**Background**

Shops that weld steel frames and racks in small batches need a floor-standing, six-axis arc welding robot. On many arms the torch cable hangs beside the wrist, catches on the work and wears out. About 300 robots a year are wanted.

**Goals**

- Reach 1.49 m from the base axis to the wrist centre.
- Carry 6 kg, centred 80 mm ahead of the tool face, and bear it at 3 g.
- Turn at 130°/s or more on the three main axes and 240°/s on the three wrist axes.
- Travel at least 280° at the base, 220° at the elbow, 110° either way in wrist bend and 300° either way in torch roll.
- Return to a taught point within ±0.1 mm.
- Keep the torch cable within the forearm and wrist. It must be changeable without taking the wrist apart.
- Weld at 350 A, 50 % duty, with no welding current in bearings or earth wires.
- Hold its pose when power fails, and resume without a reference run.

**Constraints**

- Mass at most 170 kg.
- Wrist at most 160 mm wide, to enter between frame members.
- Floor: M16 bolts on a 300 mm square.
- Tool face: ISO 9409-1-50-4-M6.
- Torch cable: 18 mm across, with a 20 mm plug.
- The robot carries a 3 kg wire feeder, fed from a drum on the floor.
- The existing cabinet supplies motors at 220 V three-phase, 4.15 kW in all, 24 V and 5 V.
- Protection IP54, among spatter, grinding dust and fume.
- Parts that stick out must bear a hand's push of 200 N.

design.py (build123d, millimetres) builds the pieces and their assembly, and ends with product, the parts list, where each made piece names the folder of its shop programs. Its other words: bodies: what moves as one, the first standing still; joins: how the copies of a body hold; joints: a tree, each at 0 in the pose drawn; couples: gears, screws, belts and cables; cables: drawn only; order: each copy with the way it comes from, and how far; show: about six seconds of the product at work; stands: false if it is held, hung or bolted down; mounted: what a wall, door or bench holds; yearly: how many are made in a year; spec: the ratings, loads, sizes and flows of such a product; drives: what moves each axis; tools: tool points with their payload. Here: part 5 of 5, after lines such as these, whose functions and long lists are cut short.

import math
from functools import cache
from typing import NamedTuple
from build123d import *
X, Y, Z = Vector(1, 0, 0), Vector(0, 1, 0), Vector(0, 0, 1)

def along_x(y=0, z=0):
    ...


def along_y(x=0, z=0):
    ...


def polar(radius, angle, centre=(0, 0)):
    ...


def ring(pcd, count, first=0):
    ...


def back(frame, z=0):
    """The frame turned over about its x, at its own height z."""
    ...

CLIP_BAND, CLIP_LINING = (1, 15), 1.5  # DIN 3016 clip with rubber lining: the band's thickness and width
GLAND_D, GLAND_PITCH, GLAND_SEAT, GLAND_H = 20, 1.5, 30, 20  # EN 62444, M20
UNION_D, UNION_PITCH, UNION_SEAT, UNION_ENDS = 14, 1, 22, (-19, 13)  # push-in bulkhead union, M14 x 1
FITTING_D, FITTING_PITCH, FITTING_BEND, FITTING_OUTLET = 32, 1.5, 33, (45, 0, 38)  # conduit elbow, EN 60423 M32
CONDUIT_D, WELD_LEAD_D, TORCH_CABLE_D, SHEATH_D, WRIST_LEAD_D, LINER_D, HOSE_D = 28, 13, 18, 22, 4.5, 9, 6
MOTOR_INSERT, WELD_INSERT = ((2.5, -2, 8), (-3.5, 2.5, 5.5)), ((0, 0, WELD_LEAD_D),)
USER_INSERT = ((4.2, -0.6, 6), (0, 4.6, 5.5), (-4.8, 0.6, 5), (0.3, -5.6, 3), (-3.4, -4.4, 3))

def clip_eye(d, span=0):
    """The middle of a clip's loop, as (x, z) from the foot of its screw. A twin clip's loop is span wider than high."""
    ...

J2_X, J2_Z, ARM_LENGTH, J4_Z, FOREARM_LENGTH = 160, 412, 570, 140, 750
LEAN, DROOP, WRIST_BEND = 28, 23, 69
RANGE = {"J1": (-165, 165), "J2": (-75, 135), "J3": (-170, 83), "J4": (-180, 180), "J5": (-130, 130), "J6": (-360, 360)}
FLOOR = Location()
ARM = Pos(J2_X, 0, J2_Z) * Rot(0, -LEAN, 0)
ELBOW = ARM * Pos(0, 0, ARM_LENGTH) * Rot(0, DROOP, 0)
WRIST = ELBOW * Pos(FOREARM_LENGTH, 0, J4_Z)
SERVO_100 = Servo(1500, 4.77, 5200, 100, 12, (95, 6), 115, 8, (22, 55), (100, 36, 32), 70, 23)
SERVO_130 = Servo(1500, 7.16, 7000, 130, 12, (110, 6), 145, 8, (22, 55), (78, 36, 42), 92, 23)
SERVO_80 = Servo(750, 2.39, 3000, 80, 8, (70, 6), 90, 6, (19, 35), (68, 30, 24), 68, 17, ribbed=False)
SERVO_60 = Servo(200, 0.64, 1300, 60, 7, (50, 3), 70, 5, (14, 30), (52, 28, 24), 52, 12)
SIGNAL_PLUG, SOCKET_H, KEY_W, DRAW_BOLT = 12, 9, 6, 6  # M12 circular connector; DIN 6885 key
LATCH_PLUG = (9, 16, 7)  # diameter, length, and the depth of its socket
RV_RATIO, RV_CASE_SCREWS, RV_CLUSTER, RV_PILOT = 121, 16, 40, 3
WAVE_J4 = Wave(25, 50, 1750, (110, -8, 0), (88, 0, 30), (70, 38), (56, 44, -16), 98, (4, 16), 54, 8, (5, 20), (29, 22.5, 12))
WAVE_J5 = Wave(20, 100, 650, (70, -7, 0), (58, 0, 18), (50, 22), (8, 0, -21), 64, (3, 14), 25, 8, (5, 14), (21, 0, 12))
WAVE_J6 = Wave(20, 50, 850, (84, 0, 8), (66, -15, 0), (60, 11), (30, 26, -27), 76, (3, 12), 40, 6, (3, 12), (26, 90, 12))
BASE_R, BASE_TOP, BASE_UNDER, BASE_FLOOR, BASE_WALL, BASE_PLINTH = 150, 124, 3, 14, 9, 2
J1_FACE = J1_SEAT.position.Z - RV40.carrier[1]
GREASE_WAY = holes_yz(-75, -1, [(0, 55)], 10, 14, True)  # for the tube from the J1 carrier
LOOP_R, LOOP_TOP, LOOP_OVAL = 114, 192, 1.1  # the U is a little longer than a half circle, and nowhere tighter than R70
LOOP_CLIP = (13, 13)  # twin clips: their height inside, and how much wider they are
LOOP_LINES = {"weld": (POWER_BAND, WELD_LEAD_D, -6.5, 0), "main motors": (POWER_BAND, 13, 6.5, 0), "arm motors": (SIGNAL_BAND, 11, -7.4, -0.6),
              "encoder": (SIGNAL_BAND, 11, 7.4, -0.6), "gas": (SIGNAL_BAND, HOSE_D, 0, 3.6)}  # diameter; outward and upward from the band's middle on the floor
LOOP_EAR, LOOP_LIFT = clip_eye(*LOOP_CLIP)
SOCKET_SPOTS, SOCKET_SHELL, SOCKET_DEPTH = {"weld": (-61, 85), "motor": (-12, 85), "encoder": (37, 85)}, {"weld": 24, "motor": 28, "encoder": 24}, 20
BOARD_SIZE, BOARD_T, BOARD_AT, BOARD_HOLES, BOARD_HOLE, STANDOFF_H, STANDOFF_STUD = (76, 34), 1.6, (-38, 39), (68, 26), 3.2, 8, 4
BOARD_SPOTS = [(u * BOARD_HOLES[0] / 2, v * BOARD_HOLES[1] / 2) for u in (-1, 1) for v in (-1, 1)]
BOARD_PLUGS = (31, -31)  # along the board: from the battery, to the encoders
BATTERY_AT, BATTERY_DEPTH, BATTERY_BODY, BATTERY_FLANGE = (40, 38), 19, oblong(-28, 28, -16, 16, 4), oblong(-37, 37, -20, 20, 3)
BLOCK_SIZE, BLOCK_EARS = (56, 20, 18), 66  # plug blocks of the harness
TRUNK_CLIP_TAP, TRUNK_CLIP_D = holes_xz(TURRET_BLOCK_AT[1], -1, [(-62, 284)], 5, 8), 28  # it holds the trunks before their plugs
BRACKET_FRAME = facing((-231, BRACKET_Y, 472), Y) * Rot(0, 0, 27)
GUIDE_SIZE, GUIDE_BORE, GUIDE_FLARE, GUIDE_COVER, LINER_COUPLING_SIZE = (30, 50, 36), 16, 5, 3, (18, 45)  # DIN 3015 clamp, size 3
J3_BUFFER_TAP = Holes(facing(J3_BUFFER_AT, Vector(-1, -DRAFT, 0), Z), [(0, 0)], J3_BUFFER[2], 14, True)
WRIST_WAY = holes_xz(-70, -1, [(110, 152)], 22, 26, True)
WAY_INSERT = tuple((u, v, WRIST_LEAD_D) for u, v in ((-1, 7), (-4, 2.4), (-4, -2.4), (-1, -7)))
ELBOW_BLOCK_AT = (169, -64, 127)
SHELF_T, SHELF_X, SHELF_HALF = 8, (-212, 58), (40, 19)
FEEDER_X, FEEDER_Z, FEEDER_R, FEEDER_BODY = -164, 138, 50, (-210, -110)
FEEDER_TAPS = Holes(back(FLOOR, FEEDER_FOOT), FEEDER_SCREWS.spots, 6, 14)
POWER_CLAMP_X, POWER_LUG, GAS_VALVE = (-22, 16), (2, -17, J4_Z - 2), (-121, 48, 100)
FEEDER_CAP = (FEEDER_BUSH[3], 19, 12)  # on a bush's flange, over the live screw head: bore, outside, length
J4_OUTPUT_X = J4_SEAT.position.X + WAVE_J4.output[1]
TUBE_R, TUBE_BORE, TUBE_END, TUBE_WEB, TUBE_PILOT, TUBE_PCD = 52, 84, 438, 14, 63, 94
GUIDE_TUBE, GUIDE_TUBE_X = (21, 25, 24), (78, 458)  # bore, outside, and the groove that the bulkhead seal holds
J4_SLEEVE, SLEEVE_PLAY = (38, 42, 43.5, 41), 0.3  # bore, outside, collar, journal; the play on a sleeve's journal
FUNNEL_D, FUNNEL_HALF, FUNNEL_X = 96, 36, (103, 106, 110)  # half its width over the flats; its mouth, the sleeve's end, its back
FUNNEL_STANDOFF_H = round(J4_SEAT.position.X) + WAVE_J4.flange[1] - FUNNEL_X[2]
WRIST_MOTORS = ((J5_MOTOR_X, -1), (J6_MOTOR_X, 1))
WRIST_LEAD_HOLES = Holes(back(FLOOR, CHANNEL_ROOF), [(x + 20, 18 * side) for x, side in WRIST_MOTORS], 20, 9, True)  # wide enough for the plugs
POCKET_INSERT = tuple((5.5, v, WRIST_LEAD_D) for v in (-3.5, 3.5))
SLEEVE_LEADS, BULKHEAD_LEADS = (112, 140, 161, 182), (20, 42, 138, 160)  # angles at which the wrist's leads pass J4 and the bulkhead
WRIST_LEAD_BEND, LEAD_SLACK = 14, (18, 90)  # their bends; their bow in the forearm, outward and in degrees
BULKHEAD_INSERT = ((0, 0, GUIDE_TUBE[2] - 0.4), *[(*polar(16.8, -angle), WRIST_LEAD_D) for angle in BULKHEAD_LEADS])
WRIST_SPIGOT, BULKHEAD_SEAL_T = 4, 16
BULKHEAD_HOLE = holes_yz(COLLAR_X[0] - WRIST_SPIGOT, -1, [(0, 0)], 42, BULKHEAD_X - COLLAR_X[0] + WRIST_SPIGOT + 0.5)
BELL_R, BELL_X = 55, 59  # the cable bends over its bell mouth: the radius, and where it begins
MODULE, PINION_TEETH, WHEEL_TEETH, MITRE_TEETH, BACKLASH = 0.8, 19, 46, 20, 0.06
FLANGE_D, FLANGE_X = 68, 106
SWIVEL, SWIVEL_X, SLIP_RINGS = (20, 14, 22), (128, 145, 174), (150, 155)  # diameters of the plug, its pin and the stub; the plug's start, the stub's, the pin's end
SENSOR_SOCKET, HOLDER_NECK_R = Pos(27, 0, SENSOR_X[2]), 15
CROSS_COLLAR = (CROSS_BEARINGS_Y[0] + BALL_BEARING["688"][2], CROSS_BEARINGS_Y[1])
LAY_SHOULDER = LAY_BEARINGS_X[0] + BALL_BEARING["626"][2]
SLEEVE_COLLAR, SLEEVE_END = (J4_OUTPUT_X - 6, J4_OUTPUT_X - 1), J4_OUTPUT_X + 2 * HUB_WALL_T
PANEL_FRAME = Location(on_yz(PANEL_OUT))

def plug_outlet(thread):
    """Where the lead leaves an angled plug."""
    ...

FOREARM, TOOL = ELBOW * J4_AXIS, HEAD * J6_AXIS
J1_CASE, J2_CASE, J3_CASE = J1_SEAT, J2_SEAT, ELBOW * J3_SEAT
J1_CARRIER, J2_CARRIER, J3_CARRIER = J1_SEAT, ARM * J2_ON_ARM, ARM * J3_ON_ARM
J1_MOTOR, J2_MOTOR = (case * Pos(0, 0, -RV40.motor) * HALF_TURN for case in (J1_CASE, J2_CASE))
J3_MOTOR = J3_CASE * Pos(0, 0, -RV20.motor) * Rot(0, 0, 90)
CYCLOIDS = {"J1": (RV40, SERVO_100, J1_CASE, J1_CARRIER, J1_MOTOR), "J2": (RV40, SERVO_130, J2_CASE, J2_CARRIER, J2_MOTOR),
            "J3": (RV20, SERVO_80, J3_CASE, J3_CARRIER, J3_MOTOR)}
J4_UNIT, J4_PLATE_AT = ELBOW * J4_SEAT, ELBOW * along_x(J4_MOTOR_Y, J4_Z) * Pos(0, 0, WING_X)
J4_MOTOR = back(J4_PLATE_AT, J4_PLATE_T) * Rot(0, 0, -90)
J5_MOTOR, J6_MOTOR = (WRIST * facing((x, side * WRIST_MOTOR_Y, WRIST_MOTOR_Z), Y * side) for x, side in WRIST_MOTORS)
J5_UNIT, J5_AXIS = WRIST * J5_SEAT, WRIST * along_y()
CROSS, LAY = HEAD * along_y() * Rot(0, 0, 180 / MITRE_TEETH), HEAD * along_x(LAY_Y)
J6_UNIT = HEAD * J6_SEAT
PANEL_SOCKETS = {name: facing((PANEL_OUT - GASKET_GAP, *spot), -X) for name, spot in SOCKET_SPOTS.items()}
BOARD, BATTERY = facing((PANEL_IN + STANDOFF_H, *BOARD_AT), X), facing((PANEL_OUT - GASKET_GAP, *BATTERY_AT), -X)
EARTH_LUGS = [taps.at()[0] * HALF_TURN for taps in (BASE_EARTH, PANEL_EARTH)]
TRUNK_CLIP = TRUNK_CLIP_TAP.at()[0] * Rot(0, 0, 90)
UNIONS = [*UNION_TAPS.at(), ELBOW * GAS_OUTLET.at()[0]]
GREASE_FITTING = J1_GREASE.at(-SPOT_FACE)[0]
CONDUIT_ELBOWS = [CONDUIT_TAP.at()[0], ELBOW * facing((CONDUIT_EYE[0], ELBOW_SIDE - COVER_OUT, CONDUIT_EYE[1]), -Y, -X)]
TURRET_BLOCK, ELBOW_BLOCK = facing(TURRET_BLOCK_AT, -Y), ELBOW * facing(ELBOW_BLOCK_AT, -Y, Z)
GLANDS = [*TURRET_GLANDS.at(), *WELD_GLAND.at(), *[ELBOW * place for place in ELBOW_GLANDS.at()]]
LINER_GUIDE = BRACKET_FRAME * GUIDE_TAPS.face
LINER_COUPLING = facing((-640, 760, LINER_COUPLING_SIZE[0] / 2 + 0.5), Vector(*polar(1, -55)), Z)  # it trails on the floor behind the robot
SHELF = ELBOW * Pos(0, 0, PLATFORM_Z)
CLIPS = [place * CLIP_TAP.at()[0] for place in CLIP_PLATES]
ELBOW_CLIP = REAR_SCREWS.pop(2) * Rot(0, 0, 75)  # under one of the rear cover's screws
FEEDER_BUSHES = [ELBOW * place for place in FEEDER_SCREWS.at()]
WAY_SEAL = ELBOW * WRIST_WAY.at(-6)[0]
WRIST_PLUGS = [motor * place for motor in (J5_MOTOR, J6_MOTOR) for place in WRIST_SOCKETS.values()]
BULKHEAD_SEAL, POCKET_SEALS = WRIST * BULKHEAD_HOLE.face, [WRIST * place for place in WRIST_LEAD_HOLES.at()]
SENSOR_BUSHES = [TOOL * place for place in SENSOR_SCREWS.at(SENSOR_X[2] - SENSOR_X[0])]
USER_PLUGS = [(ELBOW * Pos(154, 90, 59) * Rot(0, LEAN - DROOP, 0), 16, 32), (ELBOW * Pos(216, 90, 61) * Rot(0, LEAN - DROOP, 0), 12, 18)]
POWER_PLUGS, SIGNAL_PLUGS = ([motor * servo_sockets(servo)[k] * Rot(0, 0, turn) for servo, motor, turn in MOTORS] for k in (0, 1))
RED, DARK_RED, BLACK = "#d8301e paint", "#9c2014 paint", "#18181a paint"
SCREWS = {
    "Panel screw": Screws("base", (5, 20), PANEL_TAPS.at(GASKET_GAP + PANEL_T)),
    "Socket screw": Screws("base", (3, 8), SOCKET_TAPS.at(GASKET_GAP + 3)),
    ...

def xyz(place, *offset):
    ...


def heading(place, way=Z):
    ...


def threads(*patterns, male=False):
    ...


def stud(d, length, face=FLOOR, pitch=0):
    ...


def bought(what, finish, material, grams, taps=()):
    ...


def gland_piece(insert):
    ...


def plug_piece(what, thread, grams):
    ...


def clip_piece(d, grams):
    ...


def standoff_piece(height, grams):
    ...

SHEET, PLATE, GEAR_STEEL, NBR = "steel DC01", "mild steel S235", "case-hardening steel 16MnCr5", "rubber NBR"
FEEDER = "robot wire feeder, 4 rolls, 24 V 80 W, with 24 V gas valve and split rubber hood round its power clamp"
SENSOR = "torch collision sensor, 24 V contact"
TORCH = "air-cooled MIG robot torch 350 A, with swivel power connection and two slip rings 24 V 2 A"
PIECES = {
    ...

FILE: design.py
    "Grease tube grommet": bought(f"grommet {GREASE_WAY.d} for tube {HOSE_D}", "black rubber", NBR, 1),
    "Loop clip": bought(f"rubber-lined twin cable clip, for 2 x {LOOP_CLIP[0]}, band {CLIP_BAND[1]}", "zinc steel", "steel", 15),
    "Trunk clip": clip_piece(TRUNK_CLIP_D, 18), "Cable clip": clip_piece(WELD_LEAD_D, 10),
    "Earth lug": bought("ring terminal M4, 2.5 mm2", "tin", "copper", 1),
    "Standoff": standoff_piece(STANDOFF_H, 1.5), "Funnel standoff": standoff_piece(FUNNEL_STANDOFF_H, 4.7),
    "Battery box": bought("sealed panel battery box, 3.6 V, 2 x ER14505, with lead and plug", "black plastic", "plastic", 65),
    "Battery gasket": bought("flange gasket for the battery box", "black rubber", NBR, 1),
    "Power plug": plug_piece("motor and brake, 630 V 30 A", SERVO_100.plug, 90),
    "J3 power plug": plug_piece("motor and brake, 630 V 20 A", SERVO_80.plug, 45),
    "Wrist plug": bought("latching plug with D-shaped nose, motor and brake, 6 pins, 250 V 4 A", "black plastic", "plastic", 3),
    "Wrist encoder plug": bought("latching plug with flat nose, encoder, 7 pins, 30 V 1 A", "grey plastic", "plastic", 3),
    "Sensor plug": bought("latching plug with flat nose, 2 pins, 30 V 1 A", "black plastic", "plastic", 3),
    "Small power plug": plug_piece("motor and brake, 250 V 8 A", SERVO_60.plug, 20),
    "Encoder plug": plug_piece("encoder, 8 pins", SIGNAL_PLUG, 20),
    "Plug block": bought("harness plug block, 4 keyed modules, power contacts 500 V 30 A", "grey plastic", "plastic", 45),
    "Large user plug": bought("spare keyed user plug with cap, 24 V 2 A", RED, "plastic", 15),
    "Small user plug": bought("spare keyed user plug with cap, 24 V 1 A", RED, "plastic", 8),
    "Motor lead gland": gland_piece(MOTOR_INSERT), "Weld lead gland": gland_piece(WELD_INSERT), "User lead gland": gland_piece(USER_INSERT),
    "Conduit elbow": bought(f"swivel elbow for corrugated conduit {CONDUIT_D}, M32 x 1.5, IP66", "black plastic", "plastic", 45,
                            threads(stud(FITTING_D, 12, pitch=FITTING_PITCH), male=True)),
    "Conduit nut": bought("lock nut M32 x 1.5", "black plastic", "plastic", 4, threads(stud(FITTING_D, 6, Pos(0, 0, 6), FITTING_PITCH))),
    "Bulkhead seal": bought(f"split multi-cable grommet {BULKHEAD_HOLE.d}, one tube and four cables", "black rubber", NBR, 18),
    "Pocket seal": bought(f"split multi-cable grommet {WRIST_LEAD_HOLES.d}, two cables", "black rubber", NBR, 3),
    "Wrist lead grommet": bought(f"split multi-cable grommet {WRIST_WAY.d}, four cables", "black rubber", NBR, 3),
    "Torch cable grommet": bought(f"cable grommet {GUIDE_TUBE[1]}", "black rubber", NBR, 4),
    "Liner guide": bought(f"pipe clamp DIN 3015, size 3, flared bore {GUIDE_BORE}, with cover plate", "black plastic", "plastic", 60),
    "Liner coupling": bought("quick-connect plug for the wire liner", "black plastic", "brass", 30),

    "Feeder drive": bought(FEEDER, "#b9a88c paint", "aluminium", 1500, threads(FEEDER_TAPS)), "Feeder motor": bought(FEEDER, "#55534f paint", "steel", 1400),
    "Feeder bush": bought(FEEDER, "#b02018 plastic", "plastic", 25),
    "Clamp hood": bought(FEEDER, "black rubber", "rubber", 42),
    "Feeder cap": bought(f"push-on vinyl cap {FEEDER_CAP[0]} x {FEEDER_CAP[2]}", "black plastic", "plastic", 1.8),
    "Sensor body": bought(SENSOR, "aluminium", "aluminium", 200), "Sensor cap": bought(SENSOR, "black plastic", "aluminium", 50),
    "Sensor holder": bought(SENSOR, "aluminium", "aluminium", 110),
    "Swivel plug": bought(TORCH, "brass", "brass", 60), "Torch clamp": bought(TORCH, "brass", "brass", 100), "Torch neck": bought(TORCH, "black plastic", "copper", 60),
    "Torch nozzle": bought(TORCH, "chrome", "copper", 45), "Contact tip": bought(TORCH, "copper", "copper", 5),
    **{name: {"bought": "{} M{}x{}".format(kind.standard, *kind.size), "finish": kind.finish} for name, kind in SCREWS.items()},
}

# ---------------------------------------------------------------- Links and joints

COUNTS = {"Standoff": len(BOARD_SPOTS),
          **dict.fromkeys(("Sensor bush", "Sensor washer"), len(SENSOR_BUSHES)), **dict.fromkeys(("Feeder screw bush", "Feeder washer", "Feeder cap"), len(FEEDER_BUSHES)),
          **dict.fromkeys(("Socket gasket", "Clip plate", "Access cap", "Pocket seal", "Wrist motor plate", "Cross keeper", "Lay keeper",
                           "Cross bearing inner ring", "Cross bearing outer ring", "Wrist plug", "Wrist encoder plug", "Funnel standoff", "Forearm dowel"), 2),
          **{name: len(kind.places) for name, kind in SCREWS.items()}}


def copies(*names):
    """The copies named; a piece's name stands for all its copies."""
    return [copy for name in names for copy in ([name] if name[-2] == "-" else [f"{name}-{k + 1}" for k in range(COUNTS.get(name, 1))])]


def housing(name, copy=1):
    return [f"{name} {part}-{copy}" for part in ("stator", "brake", "encoder")]


GLAND_COPIES = ["Motor lead gland-1", "Motor lead gland-2", "Weld lead gland-1", "Motor lead gland-3", "User lead gland-1"]
LINKS = {
    "base": ["Base", "RV40 carrier-1", "Carrier dowel-1", "RV40 output seal-1", "Loop clip-1", "Loop clip-2"],
    "turret": ["Turret", "RV40 case-1", "RV40 case-2", "RV40 seal-1", "RV40 seal-2", *housing("J1"), *housing("J2"), "J1 motor seal", "J2 motor seal",
               "Power plug-1", "Power plug-2", "Encoder plug-1", "Encoder plug-2", *GLAND_COPIES[:3], "Plug block-1", "Trunk clip", "Loop clip-3", "Loop clip-4",
               "Conduit elbow-1", "Turret gasket", "Shoulder guard ring", "Turret cover", "Liner bracket", "Liner guide", "Liner coupling"],
    "arm": ["Lower arm", "RV40 carrier-2", "RV20 carrier", "Carrier dowel-2", "Carrier dowel-3", "Shoulder disc", "Elbow disc", "Clip plate",
            "Cable clip-1", "Cable clip-2", "RV40 output seal-2", "RV20 output seal", "J2 stop pin", "J2 buffer", "J3 back buffer"],
    "elbow": ["Elbow housing", "RV20 case", "RV20 seal", *housing("J3"), "J3 motor seal", *housing("J4"), "J4 motor plate", "J4 belt", "J4 reducer case",
              "Forearm bearing outer ring", "Forearm seal", "J3 power plug", "Small power plug", "Encoder plug-3", "Encoder plug-4", *GLAND_COPIES[3:],
              "Plug block-2", "Elbow side gasket", "Elbow side cover", "Elbow rear gasket", "Elbow rear cover", "Torch cable grommet",
              "Conduit elbow-2", "Conduit nut", "Hose union-3", "Large user plug", "Small user plug", "Wrist lead grommet", "Cable clip-3", "J3 front buffer",
              "Elbow guard ring", "Feeder shelf", "Eye bolt", "Feeder insulator", "Feeder screw bush", "Feeder washer", "Feeder cap", "Feeder drive", "Feeder motor", "Feeder bush", "Clamp hood",
              "Funnel standoff", "Cable funnel", "Forearm sleeve"],
    "forearm": ["J4 reducer output", "Output dowel-1", "Forearm bearing inner ring", "Forearm hub", "Forearm dowel", "Forearm tube", "Wrist body",
                "Access cap", "Wrist motor plate", *housing("Wrist"), *housing("Wrist", 2), "J5 belt", "J6 belt", "Near wrist gasket", "Far wrist gasket",
                "Near wrist cover", "Far wrist cover", "J5 reducer case", "Cartridge", "Head bearing inner ring", "Cross bearing outer ring",
                "Cross keeper", "Bulkhead seal", "Pocket seal", "Guide tube", "Wrist plug", "Wrist encoder plug"],
    "head": ["Wrist head", "J5 reducer output", "Output dowel-2", "Head bearing outer ring", "Gear cap", "Lay rear bearing outer ring",
             "Lay front bearing outer ring", "Lay keeper", "J6 reducer case", "Head sleeve", "Sleeve seal", "Swivel plug"],
    "flange": ["J6 reducer output", "Tool dowel", "Tool flange", "Head seal", "Sensor adapter", "Insulator", "Sensor body", "Sensor cap", "Sensor holder",
               "Output dowel-3", "Key pin", "Sensor bush", "Sensor washer", "Sensor plug", "Torch clamp", "Torch neck", "Torch nozzle", "Contact tip"],
    "J1 rotor": ["J1 rotor", "RV40 input gear-1"], "J2 rotor": ["J2 rotor", "RV40 input gear-2"], "J3 rotor": ["J3 rotor", "RV20 input gear"],
    "J4 input": ["J4 wave generator", "Hollow pulley"], "J4 rotor": ["J4 rotor", "J4 motor pulley"],
    "J5 input": ["J5 wave generator", "Plain pulley-1"], "J5 rotor": ["Wrist rotor-1", "Wrist pulley-1"],
    "J6 input": ["J6 wave generator", "Spur wheel"],
    "lay shaft": ["Lay shaft", "Mitre gear-2", "Mitre shim-2", "Lay spacer", "Lay clip", "Lay rear bearing inner ring", "Lay front bearing inner ring"],
    "cross shaft": ["Cross shaft", "Mitre gear-1", "Mitre shim-1", "Plain pulley-2", "Cross bearing inner ring"], "J6 rotor": ["Wrist rotor-2", "J6 motor pulley"],
}


def hinge(name, on_body, frame, moves=None, pose=0):
    limits = {"range": [end - pose for end in RANGE[name]]} if moves else {}
    return {"name": name, "type": "hinge", "on": on_body, "moves": moves or name, "at": xyz(frame), "axis": heading(frame), **limits}


JOINTS = [hinge("J1", "base", Pos(0, 0, J1_FACE), "turret"), hinge("J2", "turret", ARM * along_y(), "arm", -LEAN),
          hinge("J3", "arm", ELBOW * along_y(), "elbow", DROOP),
          hinge("J4", "elbow", FOREARM * Pos(0, 0, J4_OUTPUT_X), "forearm"), hinge("J5", "forearm", J5_AXIS, "head", WRIST_BEND),
          hinge("J6", "head", TOOL * Pos(0, 0, FLANGE_X), "flange"),
          hinge("J1 rotor", "turret", J1_MOTOR), hinge("J2 rotor", "turret", J2_MOTOR), hinge("J3 rotor", "elbow", J3_MOTOR),
          hinge("J4 input", "elbow", J4_UNIT), hinge("J4 rotor", "elbow", back(J4_MOTOR)),
          hinge("J5 input", "forearm", J5_UNIT), hinge("J5 rotor", "forearm", back(J5_MOTOR)),
          hinge("J6 input", "head", J6_UNIT), hinge("lay shaft", "head", LAY * Pos(0, 0, LAY_SHOULDER)),
          hinge("cross shaft", "head", CROSS * Pos(0, 0, CROSS_COLLAR[0])),
          hinge("J6 rotor", "forearm", J6_MOTOR)]


def reducer(follows, drive, ratio, *between):
    return {"follows": follows, "drive": drive, "ratio": ratio, "between": list(between), "unit": True}


COUPLES = [reducer("J1 rotor", "J1", RV_RATIO, "RV40 input gear-1", "RV40 carrier-1"),
           reducer("J2 rotor", "J2", -RV_RATIO, "RV40 input gear-2", "RV40 carrier-2"),
           reducer("J3 rotor", "J3", RV_RATIO, "RV20 input gear-1", "RV20 carrier-1"),
           *[reducer(f"{joint} input", joint, -wave.ratio, f"{joint} wave generator-1", f"{joint} reducer output-1")
             for joint, wave in (("J4", WAVE_J4), ("J5", WAVE_J5), ("J6", WAVE_J6))],
           {"follows": "J4 rotor", "drive": "J4 input", "between": ["J4 motor pulley-1", "Hollow pulley-1"], "belt": "J4 belt-1"},
           {"follows": "J5 rotor", "drive": "J5 input", "between": ["Wrist pulley-1", "Plain pulley-1"], "belt": "J5 belt-1"},
           {"follows": "lay shaft", "drive": "J6 input", "ratio": -WHEEL_TEETH / PINION_TEETH, "between": ["Lay shaft-1", "Spur wheel-1"]},
           {"follows": "cross shaft", "drive": "lay shaft", "ratio": -1, "between": ["Mitre gear-1", "Mitre gear-2"]},
           {"follows": "J6 rotor", "drive": "cross shaft", "between": ["J6 motor pulley-1", "Plain pulley-2"], "belt": "J6 belt-1"}]


def drive(joint, motor, rated, peak, speed, copy=1):
    return {"joint": joint, "by": [f"{motor} stator-{copy}", f"{motor} rotor-{copy}"], "rated": rated, "peak": peak, "speed": speed, "brake": True}


# J1 to J3 are rated as their reducers, which bear less than the motors give, at 3,000 rpm. The wrist drives are rated at 70 % of motor times ratio, J6 at 50 %;
# their motors reach 4,500 rpm, that of J6 5,250 rpm. The controller limits each peak to what the reducer bears.
DRIVES = [drive("J1", "J1", 412, 1029, 149), drive("J2", "J2", 412, 1029, 149), drive("J3", "J3", 167, 412, 149),
          drive("J4", "J4", 36, 98, 330), drive("J5", "Wrist", 22, 57, 270), {**drive("J6", "Wrist", 13, 34, 390, 2), "with": "J5"}]

PRESSED = [("Carrier dowel-1", "RV40 carrier-1"), ("Carrier dowel-2", "RV40 carrier-2"),
           ("Carrier dowel-3", "RV20 carrier-1"), ("Output dowel-1", "Forearm hub-1"),
           ("Output dowel-2", "Wrist head-1"), ("Output dowel-3", "Tool flange-1"),
           ("Tool dowel-1", "Sensor adapter-1"), ("Key pin-1", "Sensor adapter-1"), ("Head seal-1", "Tool flange-1"),
           ("Cable funnel-1", "Forearm sleeve-1"), ("Wrist lead grommet-1", "Elbow housing-1"),
           ("J2 stop pin-1", "Lower arm-1"), ("J2 buffer-1", "J2 stop pin-1"),
           *[(f"{plug}-{k}", f"Wrist stator-{k}") for plug in ("Wrist plug", "Wrist encoder plug") for k in (1, 2)],
           ("Sensor plug-1", "Sensor cap-1"),
           ("Forearm bearing outer ring-1", "Elbow housing-1"), ("Forearm seal-1", "Elbow housing-1"),
           ("Forearm dowel-1", "Forearm tube-1"), ("Forearm dowel-2", "Forearm tube-1"),
           ("Guide tube-1", "Bulkhead seal-1"), ("Head sleeve-1", "Wrist head-1"),
           ("Head bearing outer ring-1", "Wrist head-1"), ("Gear cap-1", "Wrist head-1"),
           ("Access cap-1", "Wrist body-1"), ("Access cap-2", "Wrist body-1"),
           ("Bulkhead seal-1", "Wrist body-1"), ("Pocket seal-1", "Wrist body-1"), ("Pocket seal-2", "Wrist body-1"),
           ("Stop pin-1", "Base-1"), ("Stop buffer-1", "Stop pin-1"), ("Grease tube grommet-1", "Base-1"),
           ("Cross bearing inner ring-1", "Cross shaft-1"), ("Cross bearing inner ring-2", "Cross shaft-1"),
           ("Lay rear bearing inner ring-1", "Lay shaft-1"), ("Lay front bearing inner ring-1", "Lay shaft-1"),
           ("Torch clamp-1", "Sensor holder-1"),
           ("Union plug-1", "Hose union-2"),
           ("Feeder motor-1", "Feeder drive-1"), ("Clamp hood-1", "Feeder drive-1"),
           *[(f"Feeder cap-{k + 1}", f"Feeder screw bush-{k + 1}") for k in range(len(FEEDER_BUSHES))]]
SNAPPED = [("Head sleeve-1", "Wrist head-1"), ("Torch cable grommet-1", "Elbow rear cover-1"), ("Lay clip-1", "Lay shaft-1")]

# ---------------------------------------------------------------- Order of assembly


def put(frame, travel, *names):
    """The pieces come in along the z of frame, from its + side; from its - side if travel is negative."""
    return {"put": [name if name[0] == "@" else copy for name in names for copy in copies(name)],
            "from": heading(frame, Z * math.copysign(1, travel)), "travel": abs(travel)}


def first(*names):
    return {"put": copies(*names)}


def fasten(*names):
    return [put(SCREWS[name].places[0], SCREWS[name].size[1] + 5, name) for name in names]


def group(name, frame, travel, *steps):
    """Builds a group aside and puts it in."""
    return [{"group": name, "steps": list(steps)}, put(frame, travel, "@" + name)]


def one_by_one(name):
    """Screws of one kind that come from different sides."""
    return [put(place, 20, copy) for place, copy in zip(SCREWS[name].places, copies(name))]


def belt(name):
    """With the motor slid inward it is hooked over the motor's pulley and pushed sideways on the other, which has no flanges;
    the plate's screws then keep the tension"""
    return {"put": copies(name), "in_place": "wound"}


def fit_cycloid(joint, name, copy, dowel):
    case = CYCLOIDS[joint][2]
    return [*group(f"{joint} reducer", case, 120, first(f"{name} case-{copy}", f"{name} carrier-{copy}"), put(case, -50, f"{name} seal-{copy}"),
                   put(case, 15, f"Carrier dowel-{dowel}")), *fasten(f"{joint} case screw", f"{joint} outlet plug")]


def fit_motor(joint, gear):
    motor = CYCLOIDS[joint][4]
    return [*group(f"{joint} motor", motor, -200, first(*housing(joint), f"{joint} rotor"), put(motor, 70, f"{joint} motor seal"),
                   put(motor, 60, gear), *fasten(f"{joint} draw bolt")),
            *fasten(f"{joint} motor screw")]


def fit_wave(joint):
    return f"{joint} reducer case", f"{joint} reducer output", f"{joint} wave generator"


def bearing(name, copy=1):
    return f"{name} bearing inner ring-{copy}", f"{name} bearing outer ring-{copy}"


def fit_wrist_motor(joint, motor, copy, pulley):
    """It is plugged in outside its pocket: the leads are drawn out to it, and back again before their grommets go in."""
    return [*group(f"{joint} motor", motor, 130, first(*housing("Wrist", copy), f"Wrist rotor-{copy}"),
                   put(motor, 30, f"Wrist motor plate-{copy}"), put(motor, -105, f"{joint} motor screw"),
                   put(motor, -85, f"Wrist plug-{copy}", f"Wrist encoder plug-{copy}"),
                   put(motor, 15, pulley), *fasten(f"{joint} motor set screw")), belt(f"{joint} belt"), *fasten(f"{joint} plate screw")]


# The harness is wired to the panel on the bench, drawn through the tunnel and clipped in the open base. Its other end is clipped under the turret,
# which hangs beside the base, and both bands lie down as the turret is lowered. Later a short key reaches their clips by the panel's tunnel
# and the turret's side cover. The wrist's leads are drawn through J4, plugs first, before the guide tube goes in.
ORDER = [
    first("Base"), put(FLOOR, 30, "Stop pin"), put(FLOOR, 30, "Stop buffer", "Dust ring", "RV40 output seal-1"),
    put(GREASE_FITTING, 110, "Grease fitting"), put(PANEL_FRAME, -240, "Grease tube grommet"),
    *[put(EARTH_LUGS[0], 40, f"Earth {part}-1") for part in ("lug", "washer", "screw")], put(PANEL_FRAME, -10, "Panel gasket"),
    *group("panel", PANEL_FRAME, -50, first("Connector panel"), put(PANEL_FRAME, -10, "Socket gasket", "Motor socket gasket", "Battery gasket"),
           put(PANEL_FRAME, -40, "Motor socket", "Encoder socket", "Weld socket", "Battery box", "Hose union-1", "Hose union-2"),
           *fasten("Socket screw", "Battery screw"), put(PANEL_FRAME, -20, "Union plug"), put(PANEL_FRAME, 10, "Standoff"),
           put(PANEL_FRAME, 10, "Battery board"), *fasten("Board screw"), *[put(EARTH_LUGS[1], 10, f"Earth {part}-2") for part in ("lug", "washer", "screw")]),
    *fasten("Panel screw"), put(FLOOR, 120, "Loop clip-1", "Loop clip-2"), *fasten("Base loop screw"),
    *group("turret", FLOOR, 100, first("Turret"), *fit_cycloid("J1", "RV40", 1, 1), put(FLOOR, -80, "Loop clip-3", "Loop clip-4"), *fasten("Turret loop screw")),
    *fasten("J1 output screw"), *fit_motor("J1", "RV40 input gear-1"), *fit_cycloid("J2", "RV40", 2, 2), *fit_motor("J2", "RV40 input gear-2"),
    put(J2_CASE, 40, "Shoulder guard ring"), *one_by_one("Shoulder guard screw"),
    put(TURRET_BLOCK, 80, "Plug block-1", "Trunk clip"), *fasten("Turret block screw", "Trunk clip screw"), put(FLOOR, 20, "Conduit elbow-1"),
    *[put(GLANDS[k], 10, GLAND_COPIES[k]) for k in range(3)],
    put(TURRET_BLOCK, 10, "Turret gasket"), put(TURRET_BLOCK, 10, "Turret cover"), *fasten("Turret cover screw"),
    put(BRACKET_FRAME, 20, "Liner bracket"), *fasten("Bracket screw"), put(BRACKET_FRAME, 20, "Liner guide"), *fasten("Guide screw"),

    *group("arm", J2_CARRIER, 60, first("Lower arm"), put(J2_CARRIER, -30, "J2 stop pin"), put(J2_CARRIER, -50, "J2 buffer"),
           put(J2_CARRIER, -10, "RV40 output seal-2", "RV20 output seal"), put(ARM * J3_BUFFER_TAP.face, 20, "J3 back buffer")),

    *fasten("J2 output screw", "J2 grease plug"), put(J2_CARRIER, 40, "Shoulder disc"), *fasten("Shoulder disc screw"),
    *group("elbow", J3_CARRIER, -40, first("Elbow housing"), put(ELBOW, -15, "J3 front buffer"),
           *fit_cycloid("J3", "RV20", 1, 3), *fit_motor("J3", "RV20 input gear-1"),
           put(J3_CASE, 25, "Elbow guard ring"), *one_by_one("Elbow guard screw"),
           put(FOREARM, -120, *fit_wave("J4")), *fasten("J4 case screw"),
           put(FOREARM, -60, "Hollow pulley"), *fasten("J4 pulley screw"),
           *group("J4 motor", J4_MOTOR, -45, first(*housing("J4"), "J4 rotor"), put(J4_MOTOR, 35, "J4 motor plate"), *fasten("J4 motor screw"),
                  put(J4_MOTOR, 15, "J4 motor pulley"), *fasten("J4 motor set screw")), belt("J4 belt"), *fasten("J4 plate screw"),
           put(FOREARM, 30, *bearing("Forearm")), put(FOREARM, 15, "Forearm seal")),
    *fasten("J3 output screw", "J3 grease plug"), put(J3_CARRIER, 40, "Elbow disc"), *fasten("Elbow disc screw"),
    put(J2_CARRIER, 10, "Clip plate"), *fasten("Clip plate screw"), put(J2_CARRIER, 10, "Cable clip-1", "Cable clip-2"), *fasten("Clip screw"),
    *group("forearm", FOREARM, 170, first("Forearm tube"), put(FOREARM, -10, "Forearm dowel-1"), put(FOREARM, 10, "Forearm dowel-2"),
           put(FOREARM, -10, "Forearm hub"), *fasten("Tube screw"), put(FOREARM, -15, "Output dowel-1")),
    *fasten("J4 output screw"), put(FOREARM, -50, "Funnel standoff"),
    *group("funnel", FOREARM, -115, first("Cable funnel"), put(FOREARM, 10, "Forearm sleeve")), *fasten("Funnel screw"),

    *group("wrist", FOREARM, 10, first("Wrist body"), put(FOREARM, -20, "Bulkhead seal")),
    put(FOREARM, 200, "Wrist screw"), put(FOREARM, 10, "Access cap"), put(FOREARM, 540, "Guide tube"),
    *group("head", TOOL, 120, first("Wrist head"), put(J5_AXIS, 10, *bearing("Head")), *fasten("Head grease plug"), put(J5_AXIS, -15, "Output dowel-2"),
           *group("head sleeve", TOOL, 45, first("Head sleeve"), put(TOOL, -12, "Sleeve seal"))),
    put(J5_AXIS, -50, *fit_wave("J5")),
    *fasten("J5 case screw", "J5 output screw"), put(J5_AXIS, 50, "Gear cap"),
    *group("lay shaft", LAY, 90, first("Lay shaft"), put(LAY, -60, *bearing("Lay front")), put(LAY * along_x(), -12, "Lay clip"),
           put(LAY, -30, *bearing("Lay rear")), *[put(LAY, -20, name) for name in ("Lay spacer", "Mitre shim-2", "Mitre gear-2")],
           *fasten("Lay gear set screw")),
    put(LAY, 35, "Lay keeper"), *fasten("Lay keeper screw"),
    *group("cartridge", J5_AXIS, 35, first("Cartridge"),
           *group("cross shaft", J5_AXIS, 30, first("Cross shaft"), put(J5_AXIS, -20, *bearing("Cross")), put(J5_AXIS, 20, *bearing("Cross", 2))),
           put(J5_AXIS, 15, "Cross keeper"), *fasten("Cross keeper screw"), put(J5_AXIS, -15, "Mitre shim-1"),
           put(J5_AXIS, -15, "Mitre gear-1"), *fasten("Cross gear set screw"), put(J5_AXIS, 15, "Plain pulley-2"), *fasten("J6 pulley set screw")),
    *fasten("Cartridge screw"),
    *group("J6 reducer", TOOL, 70, first(*fit_wave("J6")), put(TOOL, -15, "Spur wheel"), *fasten("Wheel set screw")),
    *fasten("J6 case screw", "Mitre grease plug"),
    put(J5_AXIS, -15, "Plain pulley-1"), *fasten("J5 pulley set screw"),
    *fit_wrist_motor("J5", J5_MOTOR, 1, "Wrist pulley-1"), *fit_wrist_motor("J6", J6_MOTOR, 2, "J6 motor pulley"),
    put(WRIST, -70, "Pocket seal"), put(WAY_SEAL, 45, "Wrist lead grommet"),
    put(J5_AXIS, -20, "Near wrist gasket"), put(J5_AXIS, -20, "Near wrist cover"), put(J5_AXIS, 20, "Far wrist gasket"),
    put(J5_AXIS, 20, "Far wrist cover"), *fasten("Near cover screw", "Far cover screw"),
    *group("tool flange", TOOL, 60, first("Tool flange"), put(TOOL, -15, "Output dowel-3"), put(TOOL, -10, "Head seal")), *fasten("J6 output screw"),
    *group("adapter", TOOL, 30, first("Sensor adapter"), put(TOOL, -10, "Tool dowel"), put(TOOL, 10, "Key pin")),
    *fasten("Adapter screw"), put(TOOL, 15, "Insulator"),
    put(TOOL, 10, "Sensor body", "Sensor cap", "Sensor holder"), put(TOOL, 40, "Sensor bush"), put(TOOL, 30, "Sensor washer"), *fasten("Sensor screw"),
    put(TOOL, 55, "Swivel plug", "Torch clamp", "Torch neck", "Torch nozzle", "Contact tip"), put(TOOL, 10, "Sensor plug"),

    put(ELBOW_BLOCK, 40, "Plug block-2"), *fasten("Elbow block screw"), *[put(GLANDS[k], 10, GLAND_COPIES[k]) for k in (3, 4)],
    put(UNIONS[2], 22, "Hose union-3"),
    *[put(place, 12, name) for place, name in zip(POWER_PLUGS, ("Power plug-1", "Power plug-2", "J3 power plug", "Small power plug"))],
    *[put(place, 12, f"Encoder plug-{k + 1}") for k, place in enumerate(SIGNAL_PLUGS)], put(FLOOR, -10, "Large user plug", "Small user plug"),
    put(FLOOR, 10, "Liner coupling"),
    put(ELBOW_BLOCK, 10, "Elbow side gasket"),
    *group("side cover", ELBOW_BLOCK, 15, first("Elbow side cover"), put(ELBOW_BLOCK, 15, "Conduit elbow-2"), put(ELBOW_BLOCK, -12, "Conduit nut")),
    *fasten("Side cover screw"),
    put(FOREARM, -10, "Elbow rear gasket"), put(FOREARM, -10, "Elbow rear cover"), *fasten("Rear cover screw"), put(FOREARM, -10, "Torch cable grommet"),
    put(FOREARM, -10, "Cable clip-3"), *fasten("Elbow clip screw"),
    put(ELBOW, 20, "Feeder shelf"), *fasten("Shelf screw"), put(ELBOW, 15, "Eye bolt"),
    put(ELBOW, 10, "Feeder insulator"), put(ELBOW, -15, "Feeder screw bush"), put(ELBOW, 10, "Feeder drive", "Feeder motor", "Feeder bush", "Clamp hood"),
    put(ELBOW, -10, "Feeder washer"), *fasten("Feeder screw"), put(ELBOW, -15, "Feeder cap"),
]

# ---------------------------------------------------------------- Cables


def marks(*stretches):
    """Each stretch is a link, its frame and points in that frame; a point may end in the cable's direction there."""
    points = [(body, (frame * Pos(point[:3])).position, *[Vector(heading(frame, way)) for way in point[3:]])
              for body, frame, *row in stretches for point in row]
    for k, (body, point, *way) in enumerate(points):
        legs = [b[1] - a[1] for a, b in zip(points[max(k - 1, 0):k + 1], points[max(k - 1, 0) + 1:k + 2])]
        yield body, point, (way[0] if way else sum((leg / leg.length ** 2 for leg in legs), Vector())).normalized()


def cable(d, *stretches, finish="black rubber"):
    return {"d": d, "finish": finish, "through": [[body, [round(v, 1) for v in point], [round(v, 3) for v in way]] for body, point, way in marks(*stretches)]}


def plugged(body, place, thread):
    return body, place, (*plug_outlet(thread), -X)


def through_gland(body, gland, hole):
    u, v, _ = hole
    return body, GLANDS[gland], (u, v, -12, Z), (u, v, GLAND_H, Z)


def from_socket(name, u=0, v=0):
    return "base", PANEL_SOCKETS[name], (u, v, -SOCKET_DEPTH, -Z)


def from_block(body, place, module, v=0):
    return body, place, ((module - 1.5) * BLOCK_SIZE[0] / 4, v, BLOCK_SIZE[2], Z)


def rolling_loop(band, out, up):
    """The U that rolls round the pedestal, half as far as J1 turns."""
    radius, low, high = LOOP_R + out, BASE_FLOOR + LOOP_LIFT + up, LOOP_TOP - LOOP_LIFT - up
    bend, beyond = (high - low) / 2, band.way * math.degrees(CLIP_BAND[1] / 2 / radius)
    ahead = lambda angle: Vector(*polar(band.way, angle + 90))
    steps = lambda a, b: [a + (b - a) * k / 4 for k in range(5)]
    nose = [(band.turn + band.way * math.degrees(LOOP_OVAL * bend * v / radius), u, v) for u, v in ring(2, 12)[1:6]]
    return (("base", FLOOR, *[(*polar(radius, a), low, ahead(a)) for a in steps(band.floor - beyond, band.turn)],
             *[(*polar(radius, a), low + bend * (1 - u), ahead(a) * (LOOP_OVAL * u) + Z * v) for a, u, v in nose]),
            ("turret", FLOOR, *[(*polar(radius, a), high, -ahead(a)) for a in steps(band.turn, band.top - beyond)]))


def curl(start, way, inward, angle):
    """Points on an arc that leaves start along way; inward leads from there to its centre."""
    ahead = way * inward.length
    return [(*(Vector(start) + inward * (1 - u) + ahead * v), ahead * u + inward * v) for u, v in ring(2, 12)[:angle // 30 + 1]]


def trunk(name, start, bow_in_box, *stretches, **more):
    """From the panel in a bow that lets it be drawn 40 mm out, through the J1 loop, and on."""
    band, d, out, up = LOOP_LINES[name]
    return cable(d, start, ("base", FLOOR, *bow_in_box), *rolling_loop(band, out, up), *stretches, **more)


def clipped(body, clip, way):
    u, v = clip_eye(WELD_LEAD_D)
    return body, clip, (u, 0, v, way)


def bundled(du, dv):
    """Through the clip in the turret, so far off its middle."""
    u, v = clip_eye(TRUNK_CLIP_D)
    return "turret", TRUNK_CLIP, (u + du, 0, v + dv, -Y)


def wrist_lead(k):
    """Gripped in the elbow's wall and in the bulkhead; between them it passes J4 beside the guide tube, and hangs in a bow that is longer
    than its way round that tube at either end of J4's range. Then up through the floor of a motor pocket. Encoder leads are grey."""
    (u, v, _), end, hole, bend = WAY_INSERT[k], BULKHEAD_INSERT[k + 1][:2], POCKET_INSERT[k % 2][:2], WRIST_LEAD_BEND
    radius, first = (GUIDE_TUBE[1] + J4_SLEEVE[0]) / 4, SLEEVE_LEADS[k]
    y, z = polar(radius, first)
    slack = [(*polar(radius + LEAD_SLACK[0] * sag, first + (BULKHEAD_LEADS[k] - first) * part + LEAD_SLACK[1] * sag), SLEEVE_END + (TUBE_END - SLEEVE_END) * part)
             for part, sag in ((0.25, 0.5), (0.5, 1), (0.75, 0.5))]
    return cable(WRIST_LEAD_D, ("elbow", ELBOW, (ELBOW_BLOCK_AT[0] - BLOCK_SIZE[1] / 2, -76, 149 - 5 * k, -X), (130, -84, 156 - 4.7 * k)),
                 ("elbow", WAY_SEAL, (u, v, 0, -Z), (u, v, -9, -Z), (u / 2 - 7.5, v - 2.5, -22, Vector(-8, -3, -6))),
                 ("elbow", FOREARM, *curl((y - bend, z, FUNNEL_X[2] - bend - 1), X, Z * bend, 90), (y, z, SLEEVE_END, Z)), ("forearm", FOREARM, *slack),
                 ("forearm", BULKHEAD_SEAL, (*end, 0, -Z), (*end, -BULKHEAD_SEAL_T, -Z)),
                 ("forearm", POCKET_SEALS[k // 2], *curl((hole[0] - bend, hole[1], bend), X, Z * -bend, 90), (*hole, -7, -Z)),
                 ("forearm", WRIST_PLUGS[k], (0, 0, LATCH_PLUG[1], -Z)), finish=("black rubber", "grey plastic")[k % 2])


def through_elbow(body, place, way):
    """Out of the housing (way = 1) or into it (way = -1) through a conduit elbow."""
    bend = [(FITTING_BEND - u, 0, FITTING_OUTLET[2] - FITTING_BEND + v, Vector(v, 0, u) * way) for u, v in ring(2 * FITTING_BEND, 8)[:3]]
    return body, place, *bend[::way]


def in_conduit(u, v):
    """One of the cables that lie side by side in the conduit, so far off its middle."""
    across, (low, high) = Y, CONDUIT_ELBOWS
    for body, point, way in marks(("turret", low, (0, 0, -12, Z)), through_elbow("turret", low, 1), *CONDUIT_WAY, through_elbow("elbow", high, -1)):
        across = (across - way * way.dot(across)).normalized()
        yield body, FLOOR, (*(point + across * u + way.cross(across) * v), way)


def in_union(body, union, end, way):
    return body, UNIONS[union], (0, 0, UNION_ENDS[end], way)


CONDUIT_WAY = (("turret", CONDUIT_ELBOWS[0], (*FITTING_OUTLET, X)), ("turret", FLOOR, (68, -113, 369)),
               ("arm", ARM, (-40, -114, 12), (-8, -112, 46), (0, -111, 84, Z), (0, -125, 285, Z), (0, -122, 470, Z), (-6, -122, 515)),
               ("elbow", ELBOW, (-30, -122, -5), (-41, -124, 46), (-10, -128, 87), (42, -133, 99)), ("elbow", CONDUIT_ELBOWS[1], (*FITTING_OUTLET, -X)))
TORCH_WAY = (("forearm", FOREARM, (0, 0, GUIDE_TUBE_X[1], Z)),
             ("forearm", WRIST, (-206, -6, -8), (-156, 10, -1), (-135, 16, 9), (-96, 18, 27), (-73, 15, 31), (-18, 1, 12), (-2, -1, -5)), ("head", TOOL, (0, 0, BELL_X, Z)))
POLES = ((-1.25, "red plastic"), (1.25, "black plastic"))

# Rails, from the controller's cabinet by way of the three sockets on the base. The cabinet holds the fuses and the drivers, which guard
# the motors against overload; its stop button drops their contactor and the brakes.
#   motors: 3 x 220 V from six drivers; 8 A (24 A peak) for J1 and J2, 4 A (12 A) for J3, 1.6 A (5 A) for J4, 1 A (3 A) for J5 and J6.
#     24 contacts of the motor socket: each phase of J1 and J2 has a pair (26 A), and 1.5 mm2 in the trunk of the main motors; J3 to J6 have
#     one contact a phase, and 0.75 (J3) or 0.5 mm2 in the trunk of the arm motors and the power harness; then plug blocks and power leads
#   brakes: 24 V 3 A in six circuits, each with its own relay and a release button in the cabinet that works with the drives off;
#     six contacts and two for the common return, and two cores in each power lead
#   earth: two contacts, with a wire each to the screws of base and panel; one core in each motor trunk and in each power lead
#   encoders: 5 V 0.6 A shared, and an RS-485 pair each; 14 contacts of the encoder socket, encoder trunk, signal harness, encoder leads;
#     3.6 V from the battery board joins the trunk behind the socket and keeps their count
#   wire feeder 24 V 5 A, gas valve 24 V 0.3 A, collision sensor (a 24 V contact in the stop circuit): six contacts, encoder trunk, signal harness,
#     feeder lead; the sensor's pair goes on in the torch cable, over the swivel's two slip rings, and by the sensor lead to the sensor's socket.
#     The last four contacts lead to the spare user plugs
#   welding current: 350 A at 50 % duty in 50 mm2; weld socket, weld lead, the feeder's power clamp, torch cable, contact tip; back by the work's own lead.
#     Feeder and sensor are both insulated from the arm, so that none of it returns through the bearings or the earth wire
#   shielding gas, 20 l/min: upper union, hose in the conduit, union on the elbow, the feeder's valve, torch cable, nozzle
#   grease: J1 in at the lower union, J2 and J3 at the plugs under the arm's discs; out at the outlet plugs on the motors' side.
#     The head: in at the plug over the mitre gears, out at the two in the near cheek
CABLES = [
    trunk("main motors", from_socket("motor", -7, 0), [(-191, 14, 39), (-172, 5, 28), (-133, -38, 22), (-115, -54, 23)],
          ("turret", FLOOR, *curl((-84, -97.5, 183), -X, Vector(0, 2.5, 43), 180)), bundled(7, 0), ("turret", FLOOR, (-30, -88, 271), (0, -84, 260, Vector(4, 0, -3)))),
    trunk("arm motors", from_socket("motor", 7, 0), [(-232, -5, 95), (-156, -60, 65), (-130, -55, 49), (-114, -39, 36)],
          ("turret", FLOOR, (-111, -53, 202), (-111, -65, 215), (-105, -77, 234)), bundled(-4, -6), ("turret", FLOOR, (-6, -89, 250, X))),
    trunk("encoder", from_socket("encoder"), [(-225, -15, 85), (-207, -39, 92), (-163, -64, 89), (-131, -54, 67)],
          ("turret", FLOOR, (-122, -42, 191), (-122, -59, 201), (-119, -76, 215)), bundled(-4, 6), ("turret", FLOOR, (-24, -104, 254), (6, -94, 250, Vector(4, 3, 0)))),
    # Its three clips grip it; the loops below and above the arm are long enough for all of J2 and J3, and it crosses the arm's plane close to the elbow
    trunk("weld", from_socket("weld"), [(-248, -47, 84), (-228, -31, 78), (-155, -1, 36), (-123, -28, 22)],
          ("turret", FLOOR, (-135, -76, 173)), through_gland("turret", 2, WELD_INSERT[0]),
          ("turret", FLOOR, (-236, -115, 172, -Y), (-186, -172, 177), (-90, -188, 188), (-10, -194, 222), (54, -198, 273), (100, -196, 337)), ("arm", ARM, (-26, -186, 8)),
          clipped("arm", CLIPS[0], Y), ("arm", ARM, (10, -180, 285)), clipped("arm", CLIPS[1], Y), ("arm", ARM, (6, -182, 536)),
          ("elbow", ELBOW, (-9, -182, 40), (10, -178, 102), (52, -150, 122), (73, -102, 117)), clipped("elbow", ELBOW_CLIP, -Y),
          ("elbow", ELBOW, (34, -17, 138, -X), (*POWER_LUG, -X))),
    cable(CONDUIT_D, ("turret", CONDUIT_ELBOWS[0], (FITTING_BEND + 2, *FITTING_OUTLET[1:], X)), *CONDUIT_WAY,
          ("elbow", CONDUIT_ELBOWS[1], (FITTING_BEND + 2, *FITTING_OUTLET[1:], -X)), finish="black plastic"),
    cable(11, ("turret", FLOOR, (22, -81, 260)), *in_conduit(4.5, -1), ("elbow", ELBOW, (159, -68, 104))),
    cable(9, ("turret", FLOOR, (22, -91, 260)), *in_conduit(-5.5, -1), ("elbow", ELBOW, (159, -77, 106))),
    trunk("gas", in_union("base", 0, 0, -Z), [(-214, 4, 97), (-189, -20, 96), (-120, -40, 63)],
          ("turret", FLOOR, (-114, -34, 181), (-131, -105, 234), (-110, -108, 254)), bundled(5, 9.5),
          *in_conduit(-1, 7), ("elbow", ELBOW, (141, -74, 111), (157, -28, 80)), in_union("elbow", 2, 0, Z), finish="blue plastic"),
    cable(HOSE_D, in_union("elbow", 2, 1, Z), ("elbow", ELBOW, (99, 94, 74), (40, 82, 78), (-40, 74, 94), (-102, 70, 100, -X), (*GAS_VALVE, -Y)),
          finish="black plastic"),
    cable(HOSE_D, in_union("base", 1, 0, -Z), ("base", FLOOR, (-247, 78, 67), (-187, 80, 21), (-115, 1, 51)), ("base", GREASE_WAY.at()[0], (0, 0, 0, -Z), (0, 0, -50, -Z)),
          ("base", GREASE_FITTING, (0, 0, 24, -Z), (0, 0, 3, -Z)), finish="white plastic"),
    # The liner slides through its guide: the arm draws up to 600 mm of its 1,200 mm tail, to which the lead from the wire drum is coupled
    cable(LINER_D, ("turret", LINER_COUPLING, (0, 0, -LINER_COUPLING_SIZE[1] / 2, Z), (0, 0, 0, Z)),
          ("turret", FLOOR, (-380, 390, 12), (-240, 200, 150), (-190, 116, 320), (-184, 106, 405)),
          ("turret", LINER_GUIDE, (0, 0, GUIDE_SIZE[2] / 2, -X)), ("turret", FLOOR, (-311, 80, 579)),
          ("elbow", FLOOR, (-396, 55, 706), (-480, 25, 889), (-486, 15, 955), (-445, 6, 1001)), ("elbow", ELBOW, (FEEDER_BODY[0] - 10, 0, J4_Z, X))),
    # 50 mm2 round a 7 mm tube for liner and gas, with the sensor's pair. It lies loose in the guide tube and in the head's sleeve, and is free between them:
    # it is 20 mm longer than a straight wrist needs, which lasts for all of J5, and bows up in the fork or down out of the arch
    cable(TORCH_CABLE_D, ("elbow", FOREARM, (0, 0, POWER_CLAMP_X[1], Z), (0, 0, GUIDE_TUBE_X[0], Z)), *TORCH_WAY, ("head", TOOL, (0, 0, SWIVEL_X[0], Z))),
    cable(SHEATH_D, *TORCH_WAY, finish="black plastic"),  # corrugated polyurethane, for constant flexing down to R45
    cable(3, ("flange", TOOL * SENSOR_SOCKET, *curl((0, 0, LATCH_PLUG[1]), Z, X * -16, 90))),

    cable(8, from_block("turret", TURRET_BLOCK, 3, 4), ("turret", FLOOR, (15, -133, 265), (-57, -124, 283), (-81, -93, 287), (-87, -50, 285)),
          through_gland("turret", 0, MOTOR_INSERT[0]), ("turret", FLOOR, (-78, 66, 312)),
          plugged("turret", POWER_PLUGS[0], SERVO_100.plug)),
    cable(5.5, from_block("turret", TURRET_BLOCK, 2, 5), ("turret", FLOOR, (5, -124, 264), (-63, -116, 275), (-87, -88, 279), (-93, -50, 279)),
          through_gland("turret", 0, MOTOR_INSERT[1]), ("turret", FLOOR, (-88, 64, 302), (-70, 56, 360)),
          plugged("turret", SIGNAL_PLUGS[0], SIGNAL_PLUG)),
    cable(8, from_block("turret", TURRET_BLOCK, 3, -5), ("turret", FLOOR, (-38, -143, 256), (-104, -101, 248), (-118, -63, 239), (-122, -29, 233)),
          through_gland("turret", 1, MOTOR_INSERT[0]),
          ("turret", FLOOR, (-85, 90, 232), (0, 108, 245), (62, 130, 305)), plugged("turret", POWER_PLUGS[1], SERVO_130.plug)),
    cable(5.5, from_block("turret", TURRET_BLOCK, 2, -5), ("turret", FLOOR, (-58, -139, 244), (-83, -127, 241), (-117, -89, 235), (-128, -21, 226)),
          through_gland("turret", 1, MOTOR_INSERT[1]),
          ("turret", FLOOR, (-88, 98, 228), (0, 118, 241), (74, 158, 305)), plugged("turret", SIGNAL_PLUGS[1], SIGNAL_PLUG)),

    cable(8, ("elbow", ELBOW, *curl((163, -78, 99), -Z, Vector(-10, 22, 0), 60), (149, -33, 72), (150, -14, 63), (118, 29, 50)),
          through_gland("elbow", 3, MOTOR_INSERT[0]), ("elbow", ELBOW, (104, 102, 52)), plugged("elbow", POWER_PLUGS[2], SERVO_80.plug)),
    cable(5.5, ("elbow", ELBOW, (159, -70, 112, -X), (133, -62, 86), (143, -26, 68, Y), (114, 15, 54)), through_gland("elbow", 3, MOTOR_INSERT[1]),
          ("elbow", ELBOW, (98, 105, 45)), plugged("elbow", SIGNAL_PLUGS[2], SIGNAL_PLUG)),
    cable(6, ("elbow", ELBOW, (171, -78, 99, -Z), (165, -65, 77), (160, -49, 74), (156, -21, 70)), through_gland("elbow", 4, USER_INSERT[0]),
          ("elbow", ELBOW, (161, 97, 77), (193, 89, 94), (204, 68, 109), (207, 62.5, 138, Z), (207, 62.5, 168, Z)), plugged("elbow", POWER_PLUGS[3], SERVO_60.plug)),
    cable(5.5, ("elbow", ELBOW, (175, -74, 99, -Z), (170, -64, 82), (163, -37, 80), (159, 3, 63)), through_gland("elbow", 4, USER_INSERT[1]),
          ("elbow", ELBOW, (152, 98, 74), (193, 90, 102), (224, 69, 112), (233, 62.5, 136, Z), (233, 62.5, 164, Z)), plugged("elbow", SIGNAL_PLUGS[3], SIGNAL_PLUG)),
    cable(5, ("elbow", ELBOW, (159, -72, 118, -X), (128, -68, 110), (134, -30, 79), (140, 21, 65)), through_gland("elbow", 4, USER_INSERT[2]),
          ("elbow", ELBOW, (130, 96, 67), (60, 84, 68), (-40, 60, 82), (-120, 59, 89), (-145, 34, 94, -Y))),
    *[cable(3, ("elbow", ELBOW, (159, -68 - 4 * k, 124, -X), (138 - 4 * k, -56 - 3 * k, 102), (148, -32, 82 - 4 * k), (148 - 4 * k, -2, 67 - 2 * k)),
            through_gland("elbow", 4, USER_INSERT[3 + k]), ("elbow", ELBOW, *way), ("elbow", place, (0, 0, 0, -Z)), finish="#8c2a22 plastic")
      for k, ((place, *_), way) in enumerate(zip(USER_PLUGS, ([(145, 94, 72), (145, 112, 94), (159, 93, 90)], [(144, 91, 75), (180, 104, 99), (209, 93, 95)])))],
    *[wrist_lead(k) for k in range(2 * len(WRIST_MOTORS))],

    *[cable(1.6, ("base", BATTERY, (-20, -v, -BATTERY_DEPTH, -Z)), ("base", BOARD, (45, v, 19), (BOARD_PLUGS[0], v, BOARD_T + 6, -Z)), finish=colour)
      for v, colour in POLES],
    *[cable(1.6, ("base", BOARD, (BOARD_PLUGS[1], v, BOARD_T + 6, Z), (-10, 4 + v, 26), (50, 22 + v, 24)),
            ("base", PANEL_SOCKETS["encoder"], (-10, 8 + v, -SOCKET_DEPTH, Z)), finish=colour) for v, colour in POLES],
    *[cable(3.5, ("base", lug, (16, 0, 2.5, X)), ("base", FLOOR, *way), ("base", PANEL_SOCKETS["motor"], (*pin, -SOCKET_DEPTH, Z)), finish="green plastic")
      for lug, way, pin in zip(EARTH_LUGS, ([(-261, 28, 63), (-267, 9, 68)], [(-281, 33, 59), (-270, 11, 64)]), ((10, 7), (4, 12)))],
]

SEAM = [(-28, 31, 2, 58, -40, -50), (-17, 24, 9, 58, -46, -50), (-5, 20, 13, 56, -52, -50), (8, 21, 12, 52, -57, -50), (20, 26, 7, 45, -60, -50)]
SHOW = [((-32, 26, 0, 53, -32, -50), 0.9), (SEAM[0], 0.4), *[(angles, 0.6) for angles in SEAM[1:]],
        ((23, 20, -7, -8, -28, 60), 0.6), ((135, 45, -25, -30, -25, 90), 1.1),
        ((135, 70, -32, -30, -35, 90), 0.7)]

product = {
    "name": "Six-axis arc welding robot",
    "yearly": 300,
    "pieces": PIECES,
    "bodies": {body: copies(*names, *[name for name, kind in SCREWS.items() if kind.body == body]) for body, names in LINKS.items()},
    "joins": [[*pair, how] for how, pairs in (("press", PRESSED), ("snap", SNAPPED)) for pair in pairs],
    "joints": JOINTS,
    "couples": COUPLES,
    "drives": DRIVES,
    "tools": [{"on": "Tool flange-1", "at": xyz(TOOL, 0, 0, FLANGE_X + 80), "payload_kg": 6}],  # at the rated load's centre of gravity
    "cables": CABLES,
    "order": ORDER,
    "show": [{"move": dict(zip(RANGE, angles)), "seconds": seconds, "steady": angles in SEAM[1:]} for angles, seconds in SHOW],
    "stands": False,
    "mounted": ["Base-1"],
    "spec": {"grams": 150000, "volts": 220, "watts": 4150, "ip": 54,
             "loads": [{"on": "Tool flange-1", "newtons": 180, "way": [0, 0, -1], "at": xyz(TOOL, 0, 0, FLANGE_X + 80)},  # the payload at 3 g
                       {"on": "Feeder shelf-1", "newtons": 200, "way": [0, 0, -1], "at": xyz(SHELF, FEEDER_X, 0, SHELF_T)},  # a hand
                       {"on": "Liner bracket-1", "newtons": 200, "way": [0, 1, 0], "at": xyz(LINER_GUIDE)}]},
}
